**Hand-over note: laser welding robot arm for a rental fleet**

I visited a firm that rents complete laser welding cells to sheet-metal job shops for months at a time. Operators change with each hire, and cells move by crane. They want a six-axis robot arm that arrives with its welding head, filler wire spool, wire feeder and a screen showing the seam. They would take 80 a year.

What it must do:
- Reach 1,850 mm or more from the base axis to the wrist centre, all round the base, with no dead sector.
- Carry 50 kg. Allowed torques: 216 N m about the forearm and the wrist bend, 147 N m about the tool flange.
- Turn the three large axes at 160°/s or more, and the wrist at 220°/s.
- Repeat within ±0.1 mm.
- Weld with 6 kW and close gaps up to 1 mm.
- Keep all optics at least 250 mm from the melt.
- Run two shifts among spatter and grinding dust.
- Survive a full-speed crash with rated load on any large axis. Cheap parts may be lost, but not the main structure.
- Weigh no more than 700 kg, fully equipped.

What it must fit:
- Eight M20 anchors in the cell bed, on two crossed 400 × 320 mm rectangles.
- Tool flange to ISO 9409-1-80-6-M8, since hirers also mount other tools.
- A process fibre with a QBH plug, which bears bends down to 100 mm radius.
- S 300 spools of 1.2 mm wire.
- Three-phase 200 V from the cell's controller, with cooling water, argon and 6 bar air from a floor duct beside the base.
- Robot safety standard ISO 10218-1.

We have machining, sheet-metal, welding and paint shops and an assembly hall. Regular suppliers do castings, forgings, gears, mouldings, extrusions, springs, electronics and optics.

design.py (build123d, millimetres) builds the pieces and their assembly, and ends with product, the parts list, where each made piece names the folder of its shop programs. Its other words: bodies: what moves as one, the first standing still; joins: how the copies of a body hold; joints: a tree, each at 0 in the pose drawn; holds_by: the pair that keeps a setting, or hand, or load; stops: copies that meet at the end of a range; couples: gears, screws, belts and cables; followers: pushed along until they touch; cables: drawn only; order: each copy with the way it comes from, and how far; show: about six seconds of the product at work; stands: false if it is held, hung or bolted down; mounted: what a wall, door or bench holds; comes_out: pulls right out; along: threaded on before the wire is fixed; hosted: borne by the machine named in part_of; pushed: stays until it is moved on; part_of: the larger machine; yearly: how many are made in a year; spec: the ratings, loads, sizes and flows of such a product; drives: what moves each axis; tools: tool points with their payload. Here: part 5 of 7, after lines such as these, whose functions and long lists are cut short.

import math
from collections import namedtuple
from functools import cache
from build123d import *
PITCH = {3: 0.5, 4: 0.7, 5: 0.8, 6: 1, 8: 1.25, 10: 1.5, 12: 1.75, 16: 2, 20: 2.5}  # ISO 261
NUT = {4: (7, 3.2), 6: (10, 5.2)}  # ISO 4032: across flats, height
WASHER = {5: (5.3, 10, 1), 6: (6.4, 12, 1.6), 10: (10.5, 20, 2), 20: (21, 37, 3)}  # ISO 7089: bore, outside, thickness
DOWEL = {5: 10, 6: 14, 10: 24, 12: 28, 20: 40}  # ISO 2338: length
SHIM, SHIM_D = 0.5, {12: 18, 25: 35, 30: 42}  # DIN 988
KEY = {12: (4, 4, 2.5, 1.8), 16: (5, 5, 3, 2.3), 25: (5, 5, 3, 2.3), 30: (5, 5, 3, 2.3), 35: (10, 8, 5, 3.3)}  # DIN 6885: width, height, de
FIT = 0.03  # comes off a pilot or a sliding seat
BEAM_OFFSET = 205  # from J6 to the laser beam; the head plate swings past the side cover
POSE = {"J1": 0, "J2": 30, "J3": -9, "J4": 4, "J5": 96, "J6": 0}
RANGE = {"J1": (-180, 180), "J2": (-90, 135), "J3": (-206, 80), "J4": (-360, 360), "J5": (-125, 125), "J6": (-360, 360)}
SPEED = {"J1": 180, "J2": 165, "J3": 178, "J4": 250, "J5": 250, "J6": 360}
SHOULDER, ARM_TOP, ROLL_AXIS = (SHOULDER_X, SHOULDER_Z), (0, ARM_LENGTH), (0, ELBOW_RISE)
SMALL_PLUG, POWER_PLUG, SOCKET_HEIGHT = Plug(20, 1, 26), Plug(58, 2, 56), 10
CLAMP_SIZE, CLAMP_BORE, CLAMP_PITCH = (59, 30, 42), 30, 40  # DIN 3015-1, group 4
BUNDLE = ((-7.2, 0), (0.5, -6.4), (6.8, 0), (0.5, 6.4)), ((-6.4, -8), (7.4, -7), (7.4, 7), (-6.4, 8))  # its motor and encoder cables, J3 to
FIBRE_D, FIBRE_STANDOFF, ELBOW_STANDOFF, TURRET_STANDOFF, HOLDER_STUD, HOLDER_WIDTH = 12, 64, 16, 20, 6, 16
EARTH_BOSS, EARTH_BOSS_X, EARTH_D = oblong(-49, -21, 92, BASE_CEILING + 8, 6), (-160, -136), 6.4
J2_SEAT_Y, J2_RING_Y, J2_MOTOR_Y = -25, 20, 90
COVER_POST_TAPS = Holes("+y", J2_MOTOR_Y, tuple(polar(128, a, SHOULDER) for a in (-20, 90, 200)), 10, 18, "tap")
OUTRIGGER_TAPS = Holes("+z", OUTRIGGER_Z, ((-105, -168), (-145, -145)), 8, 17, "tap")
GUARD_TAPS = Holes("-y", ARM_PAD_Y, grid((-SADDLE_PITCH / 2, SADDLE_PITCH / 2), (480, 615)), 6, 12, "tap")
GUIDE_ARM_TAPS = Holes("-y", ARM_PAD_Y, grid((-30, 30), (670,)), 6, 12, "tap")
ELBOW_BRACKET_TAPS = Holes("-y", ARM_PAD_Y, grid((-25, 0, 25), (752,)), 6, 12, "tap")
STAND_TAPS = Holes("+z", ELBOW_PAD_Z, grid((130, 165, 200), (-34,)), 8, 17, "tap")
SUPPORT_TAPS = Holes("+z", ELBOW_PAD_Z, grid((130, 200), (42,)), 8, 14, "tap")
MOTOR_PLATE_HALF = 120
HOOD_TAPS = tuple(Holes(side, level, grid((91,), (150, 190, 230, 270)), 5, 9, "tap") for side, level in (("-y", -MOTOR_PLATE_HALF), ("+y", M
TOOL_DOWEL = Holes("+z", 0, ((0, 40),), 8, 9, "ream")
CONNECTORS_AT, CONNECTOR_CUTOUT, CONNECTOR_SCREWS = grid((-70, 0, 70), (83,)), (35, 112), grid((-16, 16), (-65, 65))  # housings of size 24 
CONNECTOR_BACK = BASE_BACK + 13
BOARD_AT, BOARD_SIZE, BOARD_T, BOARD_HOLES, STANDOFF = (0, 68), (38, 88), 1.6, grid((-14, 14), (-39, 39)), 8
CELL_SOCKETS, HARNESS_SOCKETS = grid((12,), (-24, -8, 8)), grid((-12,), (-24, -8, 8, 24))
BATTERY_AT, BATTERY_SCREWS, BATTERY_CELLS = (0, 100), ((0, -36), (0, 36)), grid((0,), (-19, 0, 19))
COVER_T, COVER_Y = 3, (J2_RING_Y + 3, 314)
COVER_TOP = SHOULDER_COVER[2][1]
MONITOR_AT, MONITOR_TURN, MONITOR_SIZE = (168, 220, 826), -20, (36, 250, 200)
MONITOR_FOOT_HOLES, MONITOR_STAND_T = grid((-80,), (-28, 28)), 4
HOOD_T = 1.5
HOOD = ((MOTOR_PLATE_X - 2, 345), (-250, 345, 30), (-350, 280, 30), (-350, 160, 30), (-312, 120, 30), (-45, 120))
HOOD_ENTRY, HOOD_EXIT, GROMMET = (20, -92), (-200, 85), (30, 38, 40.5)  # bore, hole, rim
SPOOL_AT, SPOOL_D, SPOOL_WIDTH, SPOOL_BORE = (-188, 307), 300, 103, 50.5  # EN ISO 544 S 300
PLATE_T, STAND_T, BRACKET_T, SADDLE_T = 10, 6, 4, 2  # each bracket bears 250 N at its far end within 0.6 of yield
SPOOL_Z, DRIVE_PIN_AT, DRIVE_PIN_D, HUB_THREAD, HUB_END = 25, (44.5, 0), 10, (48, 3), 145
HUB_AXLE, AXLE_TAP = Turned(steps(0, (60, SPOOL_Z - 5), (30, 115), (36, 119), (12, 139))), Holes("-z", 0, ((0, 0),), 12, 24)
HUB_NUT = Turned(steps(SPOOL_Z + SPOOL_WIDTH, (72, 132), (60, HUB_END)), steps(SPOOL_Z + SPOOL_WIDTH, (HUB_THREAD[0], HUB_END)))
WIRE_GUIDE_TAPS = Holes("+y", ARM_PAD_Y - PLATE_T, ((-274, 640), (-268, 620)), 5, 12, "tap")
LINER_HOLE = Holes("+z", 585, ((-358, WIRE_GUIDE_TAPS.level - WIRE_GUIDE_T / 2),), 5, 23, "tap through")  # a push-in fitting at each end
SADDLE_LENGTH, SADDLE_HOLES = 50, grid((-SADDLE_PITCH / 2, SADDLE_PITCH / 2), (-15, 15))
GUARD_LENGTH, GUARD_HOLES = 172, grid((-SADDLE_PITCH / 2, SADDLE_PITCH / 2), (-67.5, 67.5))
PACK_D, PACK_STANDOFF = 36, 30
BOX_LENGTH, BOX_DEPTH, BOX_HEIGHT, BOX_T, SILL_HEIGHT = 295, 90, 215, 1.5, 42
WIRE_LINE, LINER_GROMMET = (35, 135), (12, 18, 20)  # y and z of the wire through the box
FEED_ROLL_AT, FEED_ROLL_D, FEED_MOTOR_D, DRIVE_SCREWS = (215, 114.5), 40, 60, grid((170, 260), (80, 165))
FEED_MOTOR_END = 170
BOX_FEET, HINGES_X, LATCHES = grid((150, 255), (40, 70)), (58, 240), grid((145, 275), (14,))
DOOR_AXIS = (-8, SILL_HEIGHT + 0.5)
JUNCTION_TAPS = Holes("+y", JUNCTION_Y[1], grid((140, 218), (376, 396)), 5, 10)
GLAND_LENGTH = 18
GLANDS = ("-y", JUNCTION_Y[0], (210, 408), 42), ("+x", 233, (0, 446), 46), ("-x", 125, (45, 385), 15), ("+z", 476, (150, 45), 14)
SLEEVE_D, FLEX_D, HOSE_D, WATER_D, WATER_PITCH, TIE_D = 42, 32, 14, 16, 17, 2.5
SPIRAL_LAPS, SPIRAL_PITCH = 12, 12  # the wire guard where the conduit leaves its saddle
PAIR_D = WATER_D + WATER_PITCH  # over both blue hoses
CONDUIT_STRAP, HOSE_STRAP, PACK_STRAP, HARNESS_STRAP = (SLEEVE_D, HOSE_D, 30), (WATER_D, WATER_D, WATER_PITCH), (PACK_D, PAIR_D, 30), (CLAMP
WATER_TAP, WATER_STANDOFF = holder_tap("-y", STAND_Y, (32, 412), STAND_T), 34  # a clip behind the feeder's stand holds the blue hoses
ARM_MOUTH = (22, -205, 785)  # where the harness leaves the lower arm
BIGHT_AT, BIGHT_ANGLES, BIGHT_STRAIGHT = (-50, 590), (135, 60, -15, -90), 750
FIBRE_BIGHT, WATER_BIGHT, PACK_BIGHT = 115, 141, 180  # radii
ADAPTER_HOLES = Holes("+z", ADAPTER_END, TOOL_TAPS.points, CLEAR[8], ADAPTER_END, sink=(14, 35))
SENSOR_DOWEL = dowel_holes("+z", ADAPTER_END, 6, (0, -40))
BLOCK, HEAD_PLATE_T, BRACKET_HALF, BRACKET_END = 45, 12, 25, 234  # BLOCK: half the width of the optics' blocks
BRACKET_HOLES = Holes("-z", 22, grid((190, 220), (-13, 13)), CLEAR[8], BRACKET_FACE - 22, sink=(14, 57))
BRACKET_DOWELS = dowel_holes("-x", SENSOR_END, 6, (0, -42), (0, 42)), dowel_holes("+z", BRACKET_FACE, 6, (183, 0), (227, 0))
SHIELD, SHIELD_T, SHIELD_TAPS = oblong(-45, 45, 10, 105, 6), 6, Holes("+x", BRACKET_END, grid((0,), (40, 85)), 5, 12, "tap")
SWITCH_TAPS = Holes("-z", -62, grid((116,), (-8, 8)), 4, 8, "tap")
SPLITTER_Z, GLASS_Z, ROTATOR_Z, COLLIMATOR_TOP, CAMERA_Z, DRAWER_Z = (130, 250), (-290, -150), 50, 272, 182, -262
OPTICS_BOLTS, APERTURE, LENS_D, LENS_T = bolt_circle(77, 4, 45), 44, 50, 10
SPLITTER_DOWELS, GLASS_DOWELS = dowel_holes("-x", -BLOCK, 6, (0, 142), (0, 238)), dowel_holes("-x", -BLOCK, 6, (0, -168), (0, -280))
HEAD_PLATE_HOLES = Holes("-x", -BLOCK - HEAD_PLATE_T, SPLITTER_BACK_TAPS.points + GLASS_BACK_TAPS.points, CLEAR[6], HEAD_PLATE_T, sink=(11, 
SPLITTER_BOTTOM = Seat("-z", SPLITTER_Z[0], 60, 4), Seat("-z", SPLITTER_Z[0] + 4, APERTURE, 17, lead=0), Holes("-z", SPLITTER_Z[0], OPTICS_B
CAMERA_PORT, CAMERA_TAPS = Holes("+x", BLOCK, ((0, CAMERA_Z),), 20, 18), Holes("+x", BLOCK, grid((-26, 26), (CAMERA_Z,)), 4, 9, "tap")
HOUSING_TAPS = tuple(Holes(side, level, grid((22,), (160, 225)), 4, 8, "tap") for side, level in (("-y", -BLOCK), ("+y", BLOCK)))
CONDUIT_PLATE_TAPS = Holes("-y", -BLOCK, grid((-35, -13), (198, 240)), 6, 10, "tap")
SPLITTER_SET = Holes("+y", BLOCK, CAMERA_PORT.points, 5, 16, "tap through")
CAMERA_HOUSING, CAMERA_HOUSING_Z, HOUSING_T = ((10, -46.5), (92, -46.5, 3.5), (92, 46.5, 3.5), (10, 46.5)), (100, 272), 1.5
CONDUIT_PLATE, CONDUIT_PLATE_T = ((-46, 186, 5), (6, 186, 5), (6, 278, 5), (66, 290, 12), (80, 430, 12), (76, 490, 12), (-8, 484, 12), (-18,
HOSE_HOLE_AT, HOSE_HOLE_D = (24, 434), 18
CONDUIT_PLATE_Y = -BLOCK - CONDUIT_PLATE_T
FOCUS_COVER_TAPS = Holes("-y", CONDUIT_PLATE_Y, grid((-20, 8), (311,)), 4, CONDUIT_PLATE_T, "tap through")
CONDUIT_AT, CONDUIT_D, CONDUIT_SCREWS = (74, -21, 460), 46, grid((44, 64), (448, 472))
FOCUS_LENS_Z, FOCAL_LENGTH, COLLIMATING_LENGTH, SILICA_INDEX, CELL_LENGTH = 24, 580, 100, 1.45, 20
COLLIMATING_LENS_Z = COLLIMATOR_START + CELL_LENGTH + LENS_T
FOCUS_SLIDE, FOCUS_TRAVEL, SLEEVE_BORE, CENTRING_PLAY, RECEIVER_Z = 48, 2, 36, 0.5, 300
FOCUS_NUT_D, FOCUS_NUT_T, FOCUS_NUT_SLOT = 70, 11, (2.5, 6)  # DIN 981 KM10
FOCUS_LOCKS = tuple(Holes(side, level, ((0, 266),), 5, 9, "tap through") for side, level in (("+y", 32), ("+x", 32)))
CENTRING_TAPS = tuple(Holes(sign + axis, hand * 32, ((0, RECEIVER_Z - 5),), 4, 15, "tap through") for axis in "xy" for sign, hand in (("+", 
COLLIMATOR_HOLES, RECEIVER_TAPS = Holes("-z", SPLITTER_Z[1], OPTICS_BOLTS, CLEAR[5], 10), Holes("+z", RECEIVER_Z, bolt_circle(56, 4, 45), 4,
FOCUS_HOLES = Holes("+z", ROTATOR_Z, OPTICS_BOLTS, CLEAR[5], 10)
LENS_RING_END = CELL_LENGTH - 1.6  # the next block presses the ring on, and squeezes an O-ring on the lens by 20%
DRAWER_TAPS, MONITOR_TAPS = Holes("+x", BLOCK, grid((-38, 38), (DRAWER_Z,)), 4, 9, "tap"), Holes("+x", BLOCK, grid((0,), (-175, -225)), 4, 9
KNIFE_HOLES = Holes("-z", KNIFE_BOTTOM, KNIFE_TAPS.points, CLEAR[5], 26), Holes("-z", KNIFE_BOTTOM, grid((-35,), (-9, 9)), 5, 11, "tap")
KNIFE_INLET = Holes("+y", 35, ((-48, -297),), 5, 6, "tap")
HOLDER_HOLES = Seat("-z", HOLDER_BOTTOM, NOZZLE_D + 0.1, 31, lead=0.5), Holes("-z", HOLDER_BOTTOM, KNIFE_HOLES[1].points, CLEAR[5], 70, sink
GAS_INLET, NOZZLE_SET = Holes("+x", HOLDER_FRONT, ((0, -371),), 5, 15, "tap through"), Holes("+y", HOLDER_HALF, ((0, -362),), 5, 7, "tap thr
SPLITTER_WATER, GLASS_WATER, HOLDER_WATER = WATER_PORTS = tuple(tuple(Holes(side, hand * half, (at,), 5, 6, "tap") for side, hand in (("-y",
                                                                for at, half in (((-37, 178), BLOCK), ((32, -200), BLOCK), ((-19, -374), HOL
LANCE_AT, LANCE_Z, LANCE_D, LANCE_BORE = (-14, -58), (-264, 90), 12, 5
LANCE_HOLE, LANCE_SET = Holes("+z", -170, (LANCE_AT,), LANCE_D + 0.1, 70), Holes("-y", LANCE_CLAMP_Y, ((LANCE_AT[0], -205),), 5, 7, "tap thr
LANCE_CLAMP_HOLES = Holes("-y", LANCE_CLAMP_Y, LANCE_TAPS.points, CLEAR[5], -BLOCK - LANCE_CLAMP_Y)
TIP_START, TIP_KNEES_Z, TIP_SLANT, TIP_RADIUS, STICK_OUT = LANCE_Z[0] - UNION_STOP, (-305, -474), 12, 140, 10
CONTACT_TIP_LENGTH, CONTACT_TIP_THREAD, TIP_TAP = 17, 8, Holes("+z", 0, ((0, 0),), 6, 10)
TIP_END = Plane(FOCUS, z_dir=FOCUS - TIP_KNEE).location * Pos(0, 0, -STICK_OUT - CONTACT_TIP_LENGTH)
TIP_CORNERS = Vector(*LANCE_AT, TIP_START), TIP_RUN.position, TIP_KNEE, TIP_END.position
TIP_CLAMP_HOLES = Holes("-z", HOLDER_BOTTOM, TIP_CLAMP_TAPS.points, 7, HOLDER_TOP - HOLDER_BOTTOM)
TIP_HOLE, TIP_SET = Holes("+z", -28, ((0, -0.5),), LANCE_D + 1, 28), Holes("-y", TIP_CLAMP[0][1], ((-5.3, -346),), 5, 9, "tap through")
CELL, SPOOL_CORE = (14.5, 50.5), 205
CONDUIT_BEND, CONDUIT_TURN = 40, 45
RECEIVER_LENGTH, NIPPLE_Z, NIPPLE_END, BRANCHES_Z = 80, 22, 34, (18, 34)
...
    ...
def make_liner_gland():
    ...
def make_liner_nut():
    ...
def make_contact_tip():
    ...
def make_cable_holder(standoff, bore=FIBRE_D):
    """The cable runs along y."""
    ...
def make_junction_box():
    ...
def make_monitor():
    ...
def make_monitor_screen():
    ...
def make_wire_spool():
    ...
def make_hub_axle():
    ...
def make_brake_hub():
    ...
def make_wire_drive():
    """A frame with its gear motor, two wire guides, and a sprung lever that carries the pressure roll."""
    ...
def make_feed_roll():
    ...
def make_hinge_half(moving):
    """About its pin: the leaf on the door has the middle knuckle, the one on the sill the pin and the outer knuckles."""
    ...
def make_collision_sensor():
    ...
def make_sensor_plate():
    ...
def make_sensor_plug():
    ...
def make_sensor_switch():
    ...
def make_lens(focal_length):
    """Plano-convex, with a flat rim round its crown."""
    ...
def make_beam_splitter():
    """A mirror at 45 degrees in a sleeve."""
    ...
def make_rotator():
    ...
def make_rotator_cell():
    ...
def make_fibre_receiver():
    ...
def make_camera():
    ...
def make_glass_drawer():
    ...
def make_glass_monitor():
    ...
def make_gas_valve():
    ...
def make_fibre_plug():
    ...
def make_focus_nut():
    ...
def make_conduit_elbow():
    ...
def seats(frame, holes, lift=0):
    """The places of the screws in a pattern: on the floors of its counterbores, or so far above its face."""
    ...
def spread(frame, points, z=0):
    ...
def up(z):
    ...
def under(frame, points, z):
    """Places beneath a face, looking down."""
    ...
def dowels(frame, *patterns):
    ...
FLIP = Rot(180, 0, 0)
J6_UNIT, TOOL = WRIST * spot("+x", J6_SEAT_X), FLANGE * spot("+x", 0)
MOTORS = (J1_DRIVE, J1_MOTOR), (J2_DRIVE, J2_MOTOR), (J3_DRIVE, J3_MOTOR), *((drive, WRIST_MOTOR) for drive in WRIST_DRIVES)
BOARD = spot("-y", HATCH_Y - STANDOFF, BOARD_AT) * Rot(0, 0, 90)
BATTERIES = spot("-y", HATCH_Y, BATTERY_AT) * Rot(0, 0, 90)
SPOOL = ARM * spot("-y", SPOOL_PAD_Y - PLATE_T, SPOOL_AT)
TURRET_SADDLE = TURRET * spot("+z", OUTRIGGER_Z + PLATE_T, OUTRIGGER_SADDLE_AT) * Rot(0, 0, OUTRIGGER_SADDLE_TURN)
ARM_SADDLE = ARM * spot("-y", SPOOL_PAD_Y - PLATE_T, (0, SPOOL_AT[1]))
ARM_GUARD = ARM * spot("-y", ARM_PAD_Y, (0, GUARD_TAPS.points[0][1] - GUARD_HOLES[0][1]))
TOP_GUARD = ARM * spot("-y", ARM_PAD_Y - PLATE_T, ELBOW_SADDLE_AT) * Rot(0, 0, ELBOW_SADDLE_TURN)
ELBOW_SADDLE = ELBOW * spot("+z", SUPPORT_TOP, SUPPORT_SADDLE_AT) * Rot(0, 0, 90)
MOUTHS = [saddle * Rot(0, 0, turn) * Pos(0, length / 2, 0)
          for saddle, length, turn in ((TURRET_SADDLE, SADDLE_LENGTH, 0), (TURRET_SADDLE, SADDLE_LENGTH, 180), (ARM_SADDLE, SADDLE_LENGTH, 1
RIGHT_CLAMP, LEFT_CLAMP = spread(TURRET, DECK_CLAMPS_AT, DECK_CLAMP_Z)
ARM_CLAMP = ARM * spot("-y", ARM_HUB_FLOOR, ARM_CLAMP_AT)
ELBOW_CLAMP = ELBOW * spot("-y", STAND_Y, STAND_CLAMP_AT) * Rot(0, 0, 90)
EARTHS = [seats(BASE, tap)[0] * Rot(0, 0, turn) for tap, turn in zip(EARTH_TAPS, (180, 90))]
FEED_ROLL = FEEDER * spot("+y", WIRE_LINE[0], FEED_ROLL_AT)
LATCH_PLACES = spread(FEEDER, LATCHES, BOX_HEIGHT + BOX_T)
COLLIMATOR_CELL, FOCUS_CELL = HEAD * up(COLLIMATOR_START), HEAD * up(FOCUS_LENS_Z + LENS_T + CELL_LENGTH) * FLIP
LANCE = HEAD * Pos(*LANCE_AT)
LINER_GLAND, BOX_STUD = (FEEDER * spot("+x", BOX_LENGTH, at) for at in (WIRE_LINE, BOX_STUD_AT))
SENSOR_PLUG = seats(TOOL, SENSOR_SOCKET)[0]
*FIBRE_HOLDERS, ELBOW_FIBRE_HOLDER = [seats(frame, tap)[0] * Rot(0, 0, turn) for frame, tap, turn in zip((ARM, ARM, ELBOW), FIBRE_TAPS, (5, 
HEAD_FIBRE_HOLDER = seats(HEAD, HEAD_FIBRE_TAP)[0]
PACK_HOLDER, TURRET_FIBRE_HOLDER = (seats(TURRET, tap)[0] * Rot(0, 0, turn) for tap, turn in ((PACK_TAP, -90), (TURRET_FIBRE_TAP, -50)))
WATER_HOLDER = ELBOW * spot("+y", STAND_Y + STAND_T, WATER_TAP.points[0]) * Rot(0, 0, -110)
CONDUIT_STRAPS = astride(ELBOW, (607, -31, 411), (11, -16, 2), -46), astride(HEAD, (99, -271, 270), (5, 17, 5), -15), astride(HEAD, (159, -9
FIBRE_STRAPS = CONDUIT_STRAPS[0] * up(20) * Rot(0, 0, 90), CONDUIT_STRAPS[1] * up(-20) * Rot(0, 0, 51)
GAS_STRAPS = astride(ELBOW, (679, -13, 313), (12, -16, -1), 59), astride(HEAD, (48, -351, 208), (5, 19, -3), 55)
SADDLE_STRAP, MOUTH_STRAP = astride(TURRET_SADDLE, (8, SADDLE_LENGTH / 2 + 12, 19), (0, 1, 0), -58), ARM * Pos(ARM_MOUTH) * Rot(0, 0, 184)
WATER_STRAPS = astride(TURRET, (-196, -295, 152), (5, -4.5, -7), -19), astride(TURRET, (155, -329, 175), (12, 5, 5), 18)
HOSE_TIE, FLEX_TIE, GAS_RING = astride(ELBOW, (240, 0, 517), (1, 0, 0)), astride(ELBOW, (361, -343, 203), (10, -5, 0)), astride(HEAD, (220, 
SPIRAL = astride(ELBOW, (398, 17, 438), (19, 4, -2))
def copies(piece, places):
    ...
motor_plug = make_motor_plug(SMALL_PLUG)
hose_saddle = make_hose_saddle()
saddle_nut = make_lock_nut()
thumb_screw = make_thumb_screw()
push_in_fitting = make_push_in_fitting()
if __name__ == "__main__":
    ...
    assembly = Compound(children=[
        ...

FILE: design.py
        *copies(make_button_screw(6, 12), seats(TURRET, COVER_POST_TAPS, COVER_Y[1] + COVER_T - J2_MOTOR_Y)),  # Shoulder cover screw
        MONITOR * make_monitor_stand(),  # Monitor stand-1
        *copies(make_button_screw(6, 16), spread(MONITOR, MONITOR_FOOT_HOLES, COVER_TOP - MONITOR_AT[2] + MONITOR_STAND_T)),  # Stand screw
        *copies(make_lock_nut(), under(MONITOR, MONITOR_FOOT_HOLES, COVER_TOP - MONITOR_AT[2] - COVER_T)),  # Stand nut
        MONITOR * make_monitor(),  # Monitor-1
        MONITOR * make_monitor_screen(),  # Monitor screen-1
        *copies(make_button_screw(4, 12), seats(MONITOR, VESA_TAPS, MONITOR_STAND_T)),  # Monitor screw
        ELBOW * make_motor_hood(),  # Motor hood-1
        *copies(make_hood_side(), [ELBOW * Pos(0, y, 0) for y in (-MOTOR_PLATE_HALF - HOOD_T, MOTOR_PLATE_HALF)]),  # Hood side
        ELBOW * make_hood_panel(),  # Hood panel-1
        *copies(make_button_screw(5, 8), [place for taps in HOOD_TAPS for place in seats(ELBOW, taps, HOOD_T)]),  # Hood screw
        *copies(make_grommet(*GROMMET), [ELBOW * spot("+z", HOOD[0][1], HOOD_ENTRY), ELBOW * spot("-z", HOOD[-1][1], HOOD_EXIT)]),  # Grommet
        TURRET * make_outrigger(),  # Outrigger-1
        *copies(make_cap_screw(8, 25), seats(TURRET, OUTRIGGER_TAPS, PLATE_T)),  # Outrigger bolt
        TURRET_SADDLE * hose_saddle,  # Hose saddle-1
        ARM_SADDLE * hose_saddle,  # Hose saddle-2
        ELBOW_SADDLE * hose_saddle,  # Hose saddle-3
        *copies(make_hose_guard(), [ARM_GUARD, TOP_GUARD]),  # Hose guard
        *copies(make_edge_trim(), MOUTHS),  # Edge trim
        *copies(make_cap_screw(6, 20), spread(TURRET_SADDLE, SADDLE_HOLES, SADDLE_T)),  # Saddle screw

        *copies(make_cap_screw(6, 20), spread(TOP_GUARD, GUARD_HOLES, SADDLE_T)),  # Saddle screw
        *copies(make_cap_screw(6, 20), spread(ARM_SADDLE, SADDLE_HOLES, SADDLE_T)),  # Saddle screw
        *copies(make_cap_screw(6, 16), spread(ELBOW_SADDLE, SADDLE_HOLES, SADDLE_T)),  # Support screw
        *copies(saddle_nut, under(TURRET_SADDLE, SADDLE_HOLES, -PLATE_T)),  # Saddle nut
        *copies(saddle_nut, under(TOP_GUARD, GUARD_HOLES, -PLATE_T)),  # Saddle nut
        *copies(saddle_nut, under(ELBOW_SADDLE, SADDLE_HOLES, -BRACKET_T)),  # Saddle nut
        *copies(make_cap_screw(6, 12), seats(ARM, GUARD_TAPS, SADDLE_T)),  # Guard screw
        ARM * make_elbow_bracket(),  # Elbow bracket-1
        *copies(make_cap_screw(6, 20), seats(ARM, ELBOW_BRACKET_TAPS, PLATE_T)),  # Elbow bracket screw
        ELBOW * make_hose_support(),  # Hose support-1
        *copies(make_cap_screw(8, 16), seats(ELBOW, SUPPORT_TAPS, BRACKET_T)),  # Support bolt
        *copies(make_cap_screw(8, 20), seats(ELBOW, STAND_TAPS, STAND_T)),  # Feeder bolt
        ELBOW * make_junction_box(),  # Junction box-1
        *copies(make_cap_screw(5, 12), seats(ELBOW, JUNCTION_TAPS, BRACKET_T)),  # Junction screw
        *copies(make_cable_holder(FIBRE_STANDOFF), FIBRE_HOLDERS),  # Fibre holder
        ELBOW_FIBRE_HOLDER * make_cable_holder(ELBOW_STANDOFF),  # Elbow fibre holder-1
        TURRET_FIBRE_HOLDER * make_cable_holder(TURRET_STANDOFF),  # Turret fibre holder-1
        PACK_HOLDER * make_cable_holder(PACK_STANDOFF, PACK_D),  # Dress pack holder-1
        HEAD_FIBRE_HOLDER * make_cable_holder(BLOCK, QBH_D),  # Head fibre holder-1
        WATER_HOLDER * make_cable_holder(WATER_STANDOFF, PAIR_D),  # Hose holder-1
        ARM * make_spool_plate(),  # Spool plate-1
        SPOOL * make_hub_axle(),  # Hub axle-1
        SPOOL * make_brake_hub(),  # Brake hub-1
        seats(SPOOL, AXLE_TAP, PLATE_T)[0] * make_cap_screw(12, 30),  # Spindle screw-1
        SPOOL * up(SPOOL_Z) * make_wire_spool(),  # Wire spool-1
        SPOOL * up(SPOOL_Z) * ring(SPOOL_CORE, SPOOL_D - 24, 6, SPOOL_WIDTH - 6),  # Filler wire-1
        SPOOL * turned(HUB_NUT),  # Hub nut-1
        ARM * make_guide_arm(),  # Guide arm-1
        *copies(make_cap_screw(6, 20), seats(ARM, GUIDE_ARM_TAPS, PLATE_T)),  # Guide arm screw
        ARM * make_wire_guide(),  # Wire guide-1
        *copies(make_cap_screw(5, 20), seats(ARM, WIRE_GUIDE_TAPS, PLATE_T)),  # Wire guide screw
        ELBOW * make_feeder_stand(),  # Feeder stand-1
        FEEDER * make_feeder_box(),  # Feeder box-1
        *copies(make_cap_screw(6, 16), under(FEEDER, BOX_FEET, -STAND_T) + [BOX_STUD]),  # Box screw
        *copies(make_lock_nut(), spread(FEEDER, BOX_FEET, BOX_T) + [BOX_STUD * up(-BOX_T) * FLIP]),  # Box nut
        FEEDER * make_wire_drive(),  # Wire drive-1
        FEED_ROLL * make_feed_roll(),  # Feed roll-1
        *copies(make_button_screw(5, 10), seats(FEEDER, DRIVE_TAPS, BOX_T)),  # Drive screw
        FEEDER * spot("-x", 0, WIRE_LINE) * make_grommet(*LINER_GROMMET),  # Liner grommet-1
        LINER_GLAND * make_liner_gland(),  # Liner gland-1
        LINER_GLAND * up(-BOX_T) * FLIP * make_liner_nut(),  # Liner nut-1
        FEEDER * make_feeder_sill(),  # Feeder sill-1
        FEEDER * make_feeder_door(),  # Feeder door-1
        *copies(make_hinge_half(False), [FEEDER * Pos(x, *DOOR_AXIS) for x in HINGES_X]),  # Hinge
        *copies(make_hinge_half(True), [FEEDER * Pos(x, *DOOR_AXIS) for x in HINGES_X]),  # Hinge leaf
        *copies(make_nut(4), spread(FEEDER, LATCHES, BOX_HEIGHT - BOX_T - NUT[4][1])),  # Latch nut
        LATCH_PLACES[0] * thumb_screw,  # Thumb screw-1
        LATCH_PLACES[1] * thumb_screw,  # Thumb screw-2
        *copies(make_dowel(8, 16), seats(TOOL, TOOL_DOWEL, -8.5)),  # Tool dowel
        TOOL * make_head_adapter(),  # Head adapter-1
        *copies(make_cap_screw(8, 30), seats(TOOL, ADAPTER_HOLES)),  # Adapter bolt
        TOOL * make_collision_sensor(),  # Collision sensor-1
        TOOL * make_sensor_plate(),  # Sensor plate-1
        SENSOR_PLUG * make_sensor_plug(),  # Sensor plug-1
        *copies(make_dowel(6, DOWEL[6]), dowels(TOOL, SENSOR_DOWEL) + dowels(FLANGE, *BRACKET_DOWELS) + dowels(HEAD, SPLITTER_DOWELS, GLASS_DOWELS)),  # Head dowel
        *copies(make_cap_screw(8, 25), seats(TOOL, SENSOR_HOLES[0])),  # Sensor bolt
        *copies(make_cap_screw(8, 20), seats(TOOL, SENSOR_HOLES[1])),  # Bracket bolt
        FLANGE * make_head_bracket(),  # Head bracket-1
        FLANGE * make_sensor_switch(),  # Sensor switch-1
        *copies(make_cap_screw(4, 35), seats(FLANGE, SWITCH_TAPS, 28)),  # Switch screw
        FLANGE * make_spatter_shield(),  # Spatter shield-1
        *copies(make_button_screw(5, 16), seats(FLANGE, SHIELD_TAPS, SHIELD_T)),  # Shield screw
        HEAD * make_head_plate(),  # Head plate-1
        *copies(make_cap_screw(8, 80), seats(FLANGE, BRACKET_HOLES)),  # Head plate bolt
        HEAD * make_splitter_block(),  # Splitter block-1
        HEAD * make_drawer_block(),  # Drawer block-1
        *copies(make_cap_screw(6, 16), seats(HEAD, HEAD_PLATE_HOLES)),  # Block screw
        HEAD * up(CAMERA_Z) * make_beam_splitter(),  # Beam splitter-1
        HEAD * make_collimator_barrel(),  # Collimator barrel-1
        *copies(make_cap_screw(5, 20), spread(HEAD, OPTICS_BOLTS, SPLITTER_Z[1] + COLLIMATOR_HOLES.depth)),  # Collimator screw
        HEAD * up(COLLIMATING_LENS_Z) * FLIP * make_lens(COLLIMATING_LENGTH),  # Collimating lens-1
        HEAD * up(FOCUS_LENS_Z) * make_lens(FOCAL_LENGTH),  # Focus lens-1
        *copies(make_lens_ring(), [COLLIMATOR_CELL, FOCUS_CELL]),  # Lens ring
        *copies(make_o_ring(45), [cell * up((LENS_RING_END + CELL_LENGTH) / 2) for cell in (COLLIMATOR_CELL, FOCUS_CELL)]),  # Lens O-ring
        HEAD * make_focus_sleeve(),  # Focus sleeve-1
        HEAD * up(COLLIMATOR_TOP + FOCUS_NUT_T) * make_focus_nut(),  # Focus nut-1
        *copies(make_set_screw(4, 12), [seats(HEAD, tap, -2 - CENTRING_PLAY)[0] for tap in CENTRING_TAPS]),  # Centring screw
        HEAD * up(RECEIVER_Z) * make_fibre_receiver(),  # Fibre receiver-1
        HEAD * up(RECEIVER_Z) * make_fibre_plug(),  # Fibre plug-1
        *copies(make_cap_screw(4, 16), seats(HEAD, RECEIVER_TAPS, 8)),  # Receiver screw
        HEAD * make_rotator(),  # Beam rotator-1
        HEAD * make_rotator_cell(),  # Wedge cell-1
        HEAD * make_focus_barrel(),  # Focus barrel-1
        *copies(make_cap_screw(5, 100), seats(HEAD, SPLITTER_BOTTOM[2], SPLITTER_Z[0] - ROTATOR_Z + FOCUS_HOLES.depth)),  # Rotator screw
        HEAD * make_camera(),  # Camera-1
        *copies(make_cap_screw(4, 12), seats(HEAD, CAMERA_TAPS, 5)),  # Camera screw
        HEAD * make_camera_housing(),  # Camera housing-1
        *copies(make_button_screw(4, 8), [place for taps in HOUSING_TAPS for place in seats(HEAD, taps, HOUSING_T)]),  # Housing screw
        HEAD * make_conduit_plate(),  # Conduit plate-1
        HEAD * make_conduit_elbow(),  # Conduit elbow-1
        HEAD * spot("-y", CONDUIT_PLATE_Y, HOSE_HOLE_AT) * make_grommet(HOSE_D, HOSE_HOLE_D, HOSE_HOLE_D + 2, CONDUIT_PLATE_T),  # Hose grommet-1
        HEAD * make_focus_cover(),  # Focus cover-1
        *copies(make_button_screw(4, 8), seats(HEAD, FOCUS_COVER_TAPS, HOUSING_T)),  # Focus cover screw
        *copies(make_button_screw(6, 16), seats(HEAD, CONDUIT_PLATE_TAPS, CONDUIT_PLATE_T)),  # Conduit plate screw
        *copies(make_button_screw(5, 20), seats(HEAD, CONDUIT_TAPS, CONDUIT_PLATE_T)),  # Conduit screw
        HEAD * make_glass_drawer(),  # Glass drawer-1
        HEAD * up(DRAWER_Z - 1) * make_dowel(LENS_D, 2),  # Cover glass-1
        *copies(make_cap_screw(4, 12), seats(HEAD, DRAWER_TAPS, 4)),  # Drawer screw
        HEAD * make_glass_monitor(),  # Glass monitor-1
        HEAD * make_gas_valve(),  # Gas valve-1
        *copies(make_cap_screw(4, 35), seats(HEAD, MONITOR_TAPS, 28) + seats(HEAD, VALVE_TAPS, 28)),  # Unit screw
        HEAD * make_air_knife(),  # Air knife-1
        *copies(make_cap_screw(5, 35), seats(HEAD, KNIFE_HOLES[0])),  # Knife screw
        HEAD * make_nozzle_holder(),  # Nozzle holder-1
        *copies(make_cap_screw(5, 35), seats(HEAD, HOLDER_HOLES[1])),  # Nozzle holder screw
        HEAD * make_gas_nozzle(),  # Gas nozzle-1
        HEAD * make_nozzle_bush(),  # Nozzle bush-1
        HEAD * make_beam_tube(),  # Beam tube-1
        *copies(push_in_fitting, seats(HEAD, KNIFE_INLET) + seats(HEAD, GAS_INLET)),  # Push-in fitting
        *copies(push_in_fitting, seats(ARM, LINER_HOLE) + [seats(ARM, LINER_HOLE, -LINER_HOLE.depth)[0] * FLIP]),  # Push-in fitting
        *copies(push_in_fitting, [seats(HEAD, port)[0] for side in zip(*WATER_PORTS) for port in side]),  # Push-in fitting
        HEAD * make_lance_clamp(),  # Lance clamp-1
        *copies(make_cap_screw(5, 35), seats(HEAD, LANCE_CLAMP_HOLES)),  # Lance clamp screw
        LANCE * make_wire_lance(),  # Wire lance-1
        HEAD * make_wire_tip(),  # Wire tip-1
        HEAD * TIP_END * make_contact_tip(),  # Contact tip-1
        HEAD * make_tip_clamp(),  # Tip clamp-1
        *copies(make_washer(5), seats(HEAD, TIP_CLAMP_HOLES)),  # Tip clamp washer
        *copies(make_cap_screw(5, 40), seats(HEAD, TIP_CLAMP_HOLES, WASHER[5][2])),  # Tip clamp screw
        *copies(make_liner_union(), [LANCE * up(z) for z in (LANCE_Z[1], TIP_START)]),  # Liner union
        *copies(make_set_screw(5, 6), seats(HEAD, NOZZLE_SET) + seats(HEAD, LANCE_SET) + seats(HEAD, SPLITTER_SET, -9) + seats(HEAD, TIP_SET, -3) + [seats(HEAD, lock, -2 - FIT / 2)[0] for lock in FOCUS_LOCKS]),  # Set screw
    ])

# ---------------------------------------------------------------- the product

RED, BLACK = "#c4120c paint", "black paint"
MONITOR_NAME = "10.4 inch video monitor, 12 V 8 W, VESA 75"
SPOOL_NAME = "spool S 300 with 12.5 kg of 1.2 mm filler wire"
FEEDER_NAME = "wire drive unit with gear motor 24 V 40 W, feed roll and sprung pressure roll"
ROTATOR_NAME = "beam rotator: hollow-shaft motor 24 V 30 W with a fused silica wedge"
DRAWER_NAME = "sealed cover glass cartridge 50 x 2, fused silica"
HUB_NAME = "brake hub for S 300 spools, with spring brake of 1 to 4 N m, drive pin and hand nut"
SENSOR_NAME = "collision sensor 138 with sprung, self-centring detent plate and 24 V stop contact, trips at 120 N m"
NEEDLE_NAME = "sealed drawn cup needle bearing 12 x 16 x 14, greased for life"

COPIES = {"Anchor washer": 8, "Anchor bolt": 8, "Connector plate screw": 4, "Connector screw": 12, "Standoff": 4, "Board screw": 4, "Holder screw": 2, "Battery pack": 3,
          "Earth terminal": 2, "Earth screw": 2, "J1 main bearing": 2, "J1 case bolt": 12, "Centre gear screw": 6, "J1 carrier bolt": 8, "J1 motor bearing": 2,
          "J1 motor bolt": 4, "J2 main bearing": 2, "J2 case bolt": 12, "J2 motor bearing": 2, "J2 motor bolt": 4, "J2 carrier bolt": 9, "J3 carrier bolt": 9,
          "J3 main bearing": 2, "J3 case bolt": 12, "J3 motor bearing": 2, "J3 motor bolt": 4, "Large motor key": 3, "Input seal": 2, "Crush sleeve": 2, "Harness clamp": 8,
          "Harness clamp screw": 8, "Grease plug": 14, "J4 main bearing": 2, "J4 case bolt": 12, "J4 gear screw": 6, "Plate dowel": 2, "Motor plate bolt": 5,
          "Wrist motor": 3, "Wrist stator": 3, "Wrist brake": 3, "Wrist encoder": 3, "Wrist rotor": 3, "Wrist motor bearing": 6, "Wrist motor bolt": 12,
          "Wrist motor key": 3, "Wrist pinion": 2, "End washer": 3, "Wrist pinion screw": 2, "Motor plug": 9, "Power plug": 3, "J4 carrier bolt": 8, "Neck bolt": 8,
          "Bearing 6005 inner": 3, "Bearing 6005 outer": 3, "J5 main bearing": 2, "J5 case bolt": 8, "Mitre gear": 2, "Mitre key": 2, "Bearing 6201 inner": 6,
          "Bearing 6201 outer": 6, "Circlip": 7, "Wrist cover screw": 12, "J5 carrier bolt": 10, "Side gear": 2, "Side key": 2, "Small mitre gear": 2, "Small mitre key": 2,
          "Gear set screw": 4, "Side cover screw": 8, "J6 main bearing": 2, "J6 case bolt": 8, "J6 carrier bolt": 12, "Post stud": 3, "Cover post": 3,
          "Shoulder cover screw": 3, "Stand screw": 2, "Stand nut": 2, "Monitor screw": 4, "Hood side": 2, "Hood screw": 8, "Grommet": 2, "Outrigger bolt": 2,
          "Hose saddle": 3, "Hose guard": 2, "Saddle screw": 12, "Support screw": 4, "Saddle nut": 12, "Guard screw": 4, "Elbow bracket screw": 3, "Support bolt": 2,
          "Feeder bolt": 3, "Guide arm screw": 2, "Wire guide screw": 2, "Box screw": 5, "Box nut": 5, "Drive screw": 4, "Hinge": 2, "Hinge leaf": 2, "Latch nut": 2,
          "Thumb screw": 2, "Adapter bolt": 6, "Sensor bolt": 4, "Bracket bolt": 4, "Switch screw": 2, "Shield screw": 2, "Head plate bolt": 4, "Block screw": 8,
          "Collimator screw": 4, "Lens ring": 2, "Lens O-ring": 2, "Receiver screw": 4, "Rotator screw": 4, "Camera screw": 2, "Housing screw": 4, "Conduit plate screw": 4,
          "Conduit screw": 4, "Drawer screw": 2, "Unit screw": 4, "Knife screw": 2, "Nozzle holder screw": 2, "Push-in fitting": 10, "Lance clamp screw": 2, "Set screw": 6,
          "Battery cover screw": 4, "Cradle bolt": 4, "Blanking screw": 2, "Pad screw": 6, "Buffer": 2, "J4 carrier washer": 8, "Needle cup": 2, "Needle cage": 2,
          "Pinion circlip": 2, "J5 carrier washer": 10, "Mitre shim": 4, "Junction screw": 4, "Fibre holder": 2,
          "Head dowel": 9, "Tip clamp washer": 2, "Tip clamp screw": 2, "Liner union": 2, "Earth washer": 2, "Earth lock washer": 2, "Cradle dowel": 2, "Clamp liner": 3,
          "Centring screw": 4, "Edge trim": 4, "Focus cover screw": 2}


def every(*names):
    return [f"{name}-{k + 1}" for name in names for k in range(COPIES.get(name, 1))]


def some(name, first, last):
    return [f"{name}-{k}" for k in range(first, last + 1)]


def where(frame, *at):
    return [round(v, 4) for v in (frame * Pos(*at or (0, 0, 0))).position]


def way(frame, side, length=1):
    return [round(v, 6) for v in (frame * Pos(normal(side) * length)).position - frame.position]


def made(folder, material, finish):
    return {"folder": folder, "material": material, "finish": finish}


def standard(name, **words):
    return {"bought": name, **words}


def thread(male, d, pitch, place, length):
    return {"male": male, "d": d, "pitch": pitch, "from": where(place), "to": where(place, 0, 0, -length)}


def bought(name, material, finish, grams, *taps, male=None):
    threads = [thread(False, t.d, PITCH[t.d], place, t.depth) for t in taps for place in seats(BASE, t)]
    threads += [thread(True, *male[:2], BASE, male[2])] if male else []
    return {"bought": name, "material": material, "finish": finish, "grams": round(grams, 1), **({"threads": threads} if threads else {})}


def reducer_part(r, share, *taps, finish="bright steel"):
    name = f"cycloidal reducer {r.flange_d}{', hollow' * r.hollow}, {r.ratio} to 1, {r.torque} N m, with main bearings and lip seal"
    return bought(name, "case-hardening steel 16MnCr5", finish, 1000 * r.kg * share, *taps)


def motor_part(m, share, finish, *taps):
    name = f"AC servo motor 200 V {m.kw} kW, {m.rated} N m, {m.top_rpm} rpm at most, with 24 V holding brake and absolute encoder"
    return bought(name, "mild steel S235", finish, 1000 * m.kg * share, *taps)


def motor_case(m, finish):
    return {**motor_part(m, 0.25, finish), "threads": [thread(True, plug.d, plug.pitch, socket * up(SOCKET_HEIGHT), SOCKET_HEIGHT) for socket, plug in motor_sockets(m)]}


def servo_plug(plug, amperes, grams):
    entry = bought(f"keyed servo plug with M{plug.d} coupling nut and cable gland, 630 V {amperes} A", "brass C360", "nickel", grams)
    return {**entry, "threads": [thread(False, plug.d, plug.pitch, *seats(BASE, plug_tap(plug)), plug_tap(plug).depth)]}


def key(keyway):
    width, high, *_ = KEY[keyway.shaft]
    return bought(f"round-ended shaft key {width} x {high} x {keyway.length}", "steel C45", "bright steel", 0.0074 * width * high * keyway.length)


def seal(size, grams):
    return bought("rotary shaft seal {} x {} x {}, type A, nbr".format(*size), "rubber NBR", "black rubber", grams)


def circlip(name, grams):
    return {**bought(name, "spring steel", "blackened spring steel", grams), "flexible": True}


def shim(bore, grams):
    return bought(f"shim ring DIN 988 {bore} x {SHIM_D[bore]} x {SHIM}", "spring steel", "bright steel", grams)


def connector(contacts, grams):
    return bought(f"keyed heavy-duty panel connector, size 24 B, {contacts} and earth, with cable grip frame", "aluminium A380", "grey paint", grams)


def cable_holder(standoff, bore=FIBRE_D):
    return bought(f"hinged, rubber-lined clip for {bore} mm cable on an M6 post, {standoff} high", "aluminium 6061-T6", BLACK, 0.25 * standoff + 0.7 * bore, male=(6, PITCH[6], HOLDER_STUD))


def bevel(b, grams):
    return bought(f"ground bevel gear, module {b.module}, {b.teeth} teeth, bore {b.bore} with keyway and M4 hole", "case-hardening steel 16MnCr5", "bright steel", grams, bevel_tap(b))


def hinge(name, on, frame, moves=None, **words):
    return {"name": name, "type": "hinge", "on": on, "moves": moves or name, "at": where(frame), "axis": way(frame, "+z"), **words}


def axis(name, on, moves, frame):
    return hinge(name, on, frame, moves, range=[end - POSE[name] for end in RANGE[name]])


def gears(follows, drive, ratio, follower, driver):
    return {"follows": follows, "drive": drive, "ratio": ratio, "between": [follower, driver]}


def reduction(joint, follows, ratio):
    return {**gears(follows, joint, ratio, f"{joint} input gear-1", f"{joint} carrier-1"), "unit": True}


def drive(joint, case, rotor, motor, ratio, efficiency, reducer, **words):
    return {"joint": joint, "by": [case, rotor], "rated": min(reducer.torque, round(motor.rated * ratio * efficiency)), "peak": round(min(2.5 * reducer.torque, motor.peak * ratio * efficiency)),
            "speed": SPEED[joint], "brake": True, **words}


def put(names, frame=None, side="+z", travel=100, *further):
    """A step of the assembly: a piece's copies, or those named, come in from that side of the frame."""
    names = names if isinstance(names, list) else [names] if names[0] == "@" or names.rpartition("-")[2].isdigit() else every(names)
    if further:
        moves = (side, travel, *further)
        return {"put": names, "path": [way(frame, *move) for move in zip(moves[::2], moves[1::2])]}
    return {"put": names} if frame is None else {"put": names, "from": way(frame, side), "travel": travel}


def move(seconds, *angles, seam=0):
    """A move of the six axes; along a seam the wedge spins and wire is fed."""
    process = {"wedge": 9 * seam, "feed roll": 0.9 * seam, "spool": -0.9 * seam * FEED_ROLL_D / SPOOL_D} if seam else {}
    return {"move": {**dict(zip(POSE, angles)), **process}, "seconds": seconds, "steady": bool(seam)}


def stack(frame, side, travel, *layers):
    return [put(names, frame, side, travel) for names in layers]


def group(name, *bench):
    return {"group": name, "steps": list(bench)}


def reducer(joint, frame, *more):
    unit = every(*(f"{joint} {part}" for part in ("reducer case", "carrier", "main bearing", "input gear")))
    return group(f"{joint} reducer", put(unit), put(f"{joint} O-ring", frame, "-z", 110), put(f"{joint} dowel", frame, "+z", 30), *more)


def motor(name, k=1):
    return [f"{name} {part}-{k}" for part in ("motor", "stator", "brake", "encoder", "rotor")] + some(f"{name} motor bearing", 2 * k - 1, 2 * k)


def bearing(size, k):
    return [f"Bearing {size} inner-{k}", f"Bearing {size} outer-{k}"]


# ---------------------------------------------------------------- cables and hoses

LINKS = {"base": BASE, "turret": TURRET, "arm": ARM, "elbow": ELBOW, "forearm": FOREARM, "head": HEAD}


def running(frame, heading):
    return Vector(way(frame, heading)) if isinstance(heading, str) else ((frame * Pos(heading)).position - frame.position).normalized()


def on(link, *spots):
    """Stations of a cable in a link's frame; a side or a vector after x, y, z is the way it runs there."""
    return [(link, Vector(where(LINKS[link], *at[:3])), running(LINKS[link], at[3]) if at[3:] else None) for at in spots]


def port(link, place, side):
    return [(link, place.position, Vector(way(place, side)))]


def through(link, saddle, length, x, z):
    return [station for end in (-1, 1) for station in port(link, saddle * Pos(x, end * length / 2, z), "+y" if length > 0 else "-y")]


def faired(stations):
    """Gives each station that has no direction the one that keeps the cable fair."""
    runs = [b[1] - a[1] for a, b in zip(stations, stations[1:])]
    return [(link, at, heading if heading is not None else (before / before.length**2 + after / after.length**2).normalized())
            for (link, at, heading), before, after in zip(stations, runs[:1] + runs, runs + runs[-1:])]


def strand(stations, offset, side=Vector(1, 0, 0)):
    """One cable of a bundle, so far off the bundle's middle."""
    beside = []
    for link, at, heading in faired(stations):
        side = (side - heading * side.dot(heading)).normalized()
        beside.append((link, at + side * offset[0] + heading.cross(side) * offset[1], heading))
    return beside


def cable(d, finish, *stretches):
    return {"d": d, "finish": finish, "through": [[link, [round(v, 2) for v in at], [round(v, 4) for v in heading]] for link, at, heading in faired(sum(stretches, []))]}


def from_base(connector, pin, x, y):
    """From a place on one of the three connectors to one under the cable pipe."""
    across_plate, height = CONNECTORS_AT[connector]
    return on("base", (CONNECTOR_BACK, across_plate + (-8, 8)[pin % 2], height + 16 - 16 * (pin // 2), "+x"), (x - 62, y, 59 - 6 * (pin // 2), "+x"))


def motor_plug(k, connector):
    frame, size = MOTORS[k]
    socket, plug = motor_sockets(size)[connector]
    return port("turret" if k < 2 else "elbow", frame * socket * up(plug.height), "-z")


def clamped(link, clamp, way=1, x=0, z=0):
    return through(link, clamp, way * CLAMP_SIZE[1], x, CLAMP_SIZE[2] / 2 + z)


def turret_cable(d, connector, pin, in_pipe, in_clamp, spots, end):
    arch = on("turret", (*in_pipe, 314, "+z"), (in_pipe[0], 60, 374 - in_pipe[1] + max(0, in_clamp[1]), "+y"))
    return cable(d, RUBBER, from_base(connector, pin, *in_pipe), on("base", (*in_pipe, 121, "+z")), arch, clamped("turret", LEFT_CLAMP, 1, *in_clamp), on("turret", *spots), end)


def arm_cable(k, connector, *spots):
    run = strand(HARNESS, BUNDLE[connector][k - 2])
    return cable(5 if connector else 11 if k == 2 else 9, RUBBER, from_base(connector + 1, k, run[0][1].X, run[0][1].Y), run, on("elbow", *spots), motor_plug(k, connector))


def head_lead(d, finish, x, y, *spots):
    """From the conduit's bulkhead down the head."""
    return cable(d, finish, on("head", (x, y, CONDUIT_AT[2] - CONDUIT_D / 2 - 1, "-z"), *spots))


def board_lead(socket, *spots):
    return cable(2.5, "red plastic", on("base", *spots), port("base", BOARD * Pos(*socket, BOARD_T), "-z"))


def strapped(link, strap, offset=0):
    return port(link, strap * Pos(offset, 0, 0), "+z")


def strap(link, place, d0, d1=0, spacing=0, laps=3, pitch=TIE_D, finish="black plastic"):
    """A tie or a spiral guard, wound round one cable or round two side by side."""
    half = math.degrees(math.acos((d0 - d1) / 2 / spacing)) if spacing else 60
    lap = [(d1, spacing, angle) for angle in (-half, 0, half) if spacing] + [(d0, 0, angle) for angle in (half, 180, 360 - half)]
    return cable(TIE_D, finish, *(port(link, place * Pos(x, 0, pitch * (k / len(lap) - laps / 2)) * Rot(0, 0, angle) * Pos((d + TIE_D) / 2, 0, 0), "+y")
                                  for k, (d, x, angle) in enumerate(laps * lap + lap[:1])))


def held(link, holder, standoff=FIBRE_STANDOFF):
    return through(link, holder, HOLDER_WIDTH, 0, standoff)

def floor_loop(d, radius):
    """From the clamp in the cell's duct along the floor and round the bight."""
    bight = [Pos(*BIGHT_AT, d / 2) * Rot(0, 0, angle) * Pos(radius, 0, 0) for angle in BIGHT_ANGLES]
    return [station for place in (bight[0] * Pos(0, BIGHT_STRAIGHT, 0), *bight) for station in port("base", place, "-y")]


def water_port(holes, side):
    """The mouth of a push-in fitting on the head: a tube leaves it along +z, and enters along -z."""
    return port("head", seats(HEAD, holes, 18)[0], side)


def gland(k, side):
    return port("elbow", ELBOW * spot(*GLANDS[k][:3]) * up(GLAND_LENGTH), side)


RUBBER, BLUE, WHITE, GREY, EARTH = "black rubber", "#1257d6 plastic", "#dfe2ee plastic", "grey plastic", "#8fb31e plastic"
# Only clamps, clips, saddles and glands hold a line. Between two of them it is a free loop, and all of that length follows the joint.
# The harness hangs in one beside J2, and crosses J3 on the axis, in a bow to the clamp on the feeder's stand.
HARNESS = [*on("base", (0, -10, 121, "+z")), *on("turret", (0, -10, 314, "+z"), (0, -58, 362, "-y")), *clamped("turret", RIGHT_CLAMP, -1),
           *on("turret", (40, -346, 258), (160, -400, 176), (273, -366, 229), (216, -332, 359, (-19, 3, 7))), *clamped("arm", ARM_CLAMP),
           *on("arm", (22, -152, 125), (22, -175, 280), (22, -200, 450), (*ARM_MOUTH, "+z"), (0, -203, ARM_TOP[1], (-3, 0, 20))),
           *on("elbow", (263, -201, 220, (8, 1, 18)), (211, -134, 376)), *clamped("elbow", ELBOW_CLAMP),
           *on("elbow", (*HOOD_ENTRY, 347, "-z"), (-25, -88, 295, "-x"), (-110, -85, 290, "-x"))]
CONDUIT_END = HEAD * Pos(CONDUIT_AT) * up(-CONDUIT_BEND) * Rot(0, CONDUIT_TURN, 0) * up(CONDUIT_BEND)
DRESS_PACK = faired([*floor_loop(PACK_D, PACK_BIGHT), *on("turret", (-384, -186, 326, (10, -3, 1))), *through("turret", TURRET_SADDLE, -SADDLE_LENGTH, 8, 19),
                     *held("turret", PACK_HOLDER, PACK_STANDOFF), *on("arm", (17, -339, 14, (6, 3, 19))),
                     *through("arm", ARM_SADDLE, SADDLE_LENGTH, 0, 27), *through("arm", ARM_GUARD, GUARD_LENGTH, -8, 33), *on("arm", (12, -308, 775)), *through("arm", TOP_GUARD, GUARD_LENGTH, 0, 27)])
# The flexible length stands out in a free bow from the guard on the lower arm to the junction box.
ELBOW_FLEX = [*DRESS_PACK[-1:], *strapped("elbow", FLEX_TIE), *on("elbow", (458, -397, 198), (545, -439, 234), (595, -439, 356), (529, -375, 462), (340, -234, 436)), *gland(0, "-z")]
# The blue hoses hang outside the sweep of the connector box and of J1's stop, and under that of the spool.
WATER = [*on("turret", (-403, -212, 328, (17, -7, 10))), *through("turret", TURRET_SADDLE, -SADDLE_LENGTH, -17.5, 35), *on("turret", (-210, -243, 277)),
         *strapped("turret", WATER_STRAPS[0]), *on("turret", (11, -369, 142)), *strapped("turret", WATER_STRAPS[1]),
         *on("arm", (3, -175, 63, (-10, 7, 16)), (-20, -160, 110), (-20, -175, 280), (-20, -200, 450)), *strapped("arm", MOUTH_STRAP, HARNESS_STRAP[2]),
         *on("elbow", (-171, -107, 368, (0, 20, 3)), (-115, -27, 388)), *held("elbow", WATER_HOLDER, WATER_STANDOFF)]
CRIMP = Pos(RING_TERMINAL_BARE_L - RING_TERMINAL_BARE_B / 2, 0, RING_TERMINAL_BARE_TUBE / 2)
WATER_PAIR = [floor_loop(WATER_D, WATER_BIGHT - offset) + strand(WATER, (offset, 0), Vector(0, 0, 1)) for offset in (WATER_PITCH / 2, -WATER_PITCH / 2)]
WIRE_END, BESIDE_CONDUIT = HEAD * TIP_END * up(CONTACT_TIP_LENGTH), CONDUIT_STRAP[2]
WRIST_LOOP = "elbow", "head", "head"  # the links that its straps move with
TIP_LINE = Wire(FilletPolyline(*TIP_CORNERS, radius=TIP_RADIUS).edges()).moved(HEAD)
LINER_OUT, LINER_IN = (FEEDER * Pos(x, *WIRE_LINE) for x in (BOX_LENGTH, 0))
SWITCH_X = SWITCH_TAPS.level - 14 - BEAM_OFFSET

# The controller, with its breaker, six servo amplifiers, contactors and stop circuit, the 6 kW laser and the chiller stand in cabinets of their own.
# Motor rail: 200 V three-phase and earth from each amplifier, in one ETFE cable (150 C) to each motor's plug. Rated and 3 s peak current, wire, base contact and plug:
#   J1 29 and 73 A, 6 mm2, 100 A, 150 A;  J2 40 and 99 A, 10 mm2, 100 A, 150 A;  J3 18 and 55 A, 4 mm2, 70 A, 150 A;  J4 to J6 5.5 and 17 A, 1.5 mm2, 40 A, 20 A.
# Brake rail: 24 V, 6 A from the controller's brake relays, by the 16 A contacts and the same cables. The stop circuit opens the contactors and drops the brakes.
# Encoder rail: 5 V, 1 A by the signal connector and straight across the battery board; one cable to each encoder plug.
# Back-up rail: 3.6 V from a fused pack for every two encoders, on cores and pins of its own in those cables. At 50 uA a pack lasts four years.
# Monitor: 12 V, 0.7 A and video by the signal connector.
# Process rail: 24 V, 5 A and 12 V, 0.3 A in the dress pack, to the wire drive, beam rotator, gas valve, camera, glass monitor, collision sensor and fibre interlock.
#   The collision sensor's contact lies in the stop circuit; the glass monitor shuts the laser off if the head runs hot.
# Dress pack, fibre and hoses start at the clamp in the cell's floor duct, the earth lead on the floor; their runs to the cabinets are left off.
CABLES = [
    turret_cable(14, 0, 0, (-13, 9), (-8, 0), ((-60, 255, 332), (-195, 230, 385), (-305, 150, 440), (-342, 60, 451)), motor_plug(0, 0)),
    turret_cable(5, 2, 0, (-4, 19), (-3.5, -10), ((-48, 243, 315), (-175, 212, 372), (-262, 140, 435), (-282, 45, 478)), motor_plug(0, 1)),
    turret_cable(16, 0, 3, (11, 10), (7, 0), ((68, 254, 322, "+x"),), motor_plug(1, 0)),
    turret_cable(5, 2, 1, (3, 19.5), (2, -10.5), ((65, 268, 308, "+x"), (125, 265, 325)), motor_plug(1, 1)),
    turret_cable(5, 2, 6, (-2, 9), (-1, 10), ((-32, 245, 346), (-48, 262, 440), (-42, 255, 690), (40, 270, 745)), port("turret", MONITOR * Pos(-MONITOR_SIZE[0], 70, -70), "+x")),
    # earth: from the cell to the base, from there to the first power connector, and on to the second
    cable(EARTH_D, EARTH, port("base", EARTHS[0] * CRIMP, "+x"), on("base", (-150, 236, 58), (-240, 255, 14), (-300, 260, EARTH_D / 2, "-x"))),
    cable(EARTH_D, EARTH, port("base", EARTHS[1] * CRIMP, "+x"), on("base", (-220, -55, 45), (CONNECTOR_BACK, -76, 35, "-x"))),
    cable(EARTH_D, EARTH, on("base", (CONNECTOR_BACK, -64, 35, "+x"), (CONNECTOR_BACK + 28, -35, 32, "+y"), (CONNECTOR_BACK, -6, 35, "-x"))),
    arm_cable(2, 0, (-225, -20, 260), (-205, 85, 125, "-z"), (-192, 112, 45)),
    arm_cable(2, 1, (-215, -10, 275), (-193, 85, 125, "-z"), (-200, 110, 10)),
    arm_cable(3, 0, (-170, -42, 265)),
    arm_cable(3, 1, (-165, -42, 308)),
    arm_cable(4, 0, (-200, -75, 210)),
    arm_cable(4, 1, (-160, -76, 248)),
    arm_cable(5, 0, (-230, -30, 225), (-185, 45, 150)),
    arm_cable(5, 1, (-195, -30, 255), (-165, 45, 215)),
    # sleeves over the harness's loops at J2 and J3
    *(cable(CLAMP_BORE - 1, RUBBER, faired(HARNESS)[start:end]) for start, end in ((4, 10), (14, 19))),
    # the packs' leads, and those to the signal connector, whose loop lets the battery cover come out
    *(board_lead(socket, (*where(BATTERIES, *cell, 3 + CELL[1]), "-y"), (*where(BOARD, *socket, 3 + CELL[1] - STANDOFF), "+y")) for cell, socket in zip(BATTERY_CELLS, CELL_SOCKETS)),
    *(board_lead(socket, (CONNECTOR_BACK, CONNECTORS_AT[2][0] + socket[1] / 3, 36, "+x"), (-120, 60 + socket[1] / 3, 30), (70, 40 + socket[1] / 3, 30), (110 - socket[1] / 3, 90, 36), (30 - socket[1], 135, 50))
      for socket in HARNESS_SOCKETS),
    # The dress pack: sleeve, flexible length at the elbow, and conduit to the head.
    # Nothing is tied to the forearm: conduit, fibre, hoses and wire liner swing in one free loop beside the wrist, which serves J4, J5 and J6.
    cable(PACK_D, "#26262b fabric", DRESS_PACK),
    cable(FLEX_D, "#85888c plastic", ELBOW_FLEX),
    cable(SLEEVE_D, RUBBER, gland(1, "+z"), *(strapped("elbow", SPIRAL * up(end * SPIRAL_LAPS * SPIRAL_PITCH / 2)) for end in (-1, 1)),
          strapped("elbow", CONDUIT_STRAPS[0]), strapped("elbow", FIBRE_STRAPS[0]),
          strapped("head", FIBRE_STRAPS[1]), strapped("head", CONDUIT_STRAPS[1]), strapped("head", CONDUIT_STRAPS[2]), port("head", CONDUIT_END, "-x")),
    cable(7, RUBBER, gland(2, "+z"), on("elbow", (30, 110, 430), (-25, 145, 540)), port("elbow", FEEDER * Pos(FEED_ROLL_AT[0], FEED_MOTOR_END, FEED_ROLL_AT[1]), "-y")),
    # The process fibre is held on the turret, the lower arm, the elbow, the conduit and the head. It bears R 100.
    cable(FIBRE_D, "#e8cf10 plastic", floor_loop(FIBRE_D, FIBRE_BIGHT), on("turret", (-419, -262, 129, (16, -9, 8))), held("turret", TURRET_FIBRE_HOLDER, TURRET_STANDOFF),
          on("arm", (122, -377, 89, (0, 5, 9))), held("arm", FIBRE_HOLDERS[0]), on("arm", (56, -340, 473)), held("arm", FIBRE_HOLDERS[1]),
          on("elbow", (59, -369, 165, (-8, 9, 16)), (-94, -221, 259), (-104, -131, 346)), held("elbow", ELBOW_FIBRE_HOLDER, ELBOW_STANDOFF),
          on("elbow", (170, -105, 468), (298, -74, 484), (453, 4, 461)), strapped("elbow", FIBRE_STRAPS[0], BESIDE_CONDUIT), strapped("head", FIBRE_STRAPS[1], BESIDE_CONDUIT),
          on("head", (90, -210, 390, (-10, 2, 19)), (42, -218, 516, (-6, 5, 18)), (5, -105, 590, (-1, 10, -1)), (0, 0, RECEIVER_Z + QBH_END, "-z"))),
    # cooling water out and back, its branch through the head, and shielding gas
    *(cable(WATER_D, BLUE, hose) for hose in WATER_PAIR),
    cable(HOSE_D, WHITE, WATER_PAIR[0][-1:], on("elbow", (130, -10, 505)), strapped("elbow", HOSE_TIE), on("elbow", (457, 27, 497)),
          *(strapped(link, place, BESIDE_CONDUIT) for link, place in zip(WRIST_LOOP, CONDUIT_STRAPS)),
          on("head", (194, -56, 390, (1, 2, 0)), (158, 35, 341), (NIPPLE_END, 0, RECEIVER_Z + NIPPLE_Z, "-x"))),
    cable(HOSE_D, WHITE, WATER_PAIR[1][-1:], on("elbow", (135, -42, 505), (253, -48, 486)), strapped("elbow", GAS_STRAPS[0]), strapped("head", GAS_STRAPS[1]),
          on("head", (182, -232, 228), (184, -192, 340), (HOSE_HOLE_AT[0], -58, HOSE_HOLE_AT[1], "+y"), (HOSE_HOLE_AT[0], NIPPLE_END, HOSE_HOLE_AT[1] + 12, "+y"),
             (14, 82, 399, "-z"), (14, 82, 370, "-z"), (0, NIPPLE_END, RECEIVER_Z + NIPPLE_Z, "-y"))),
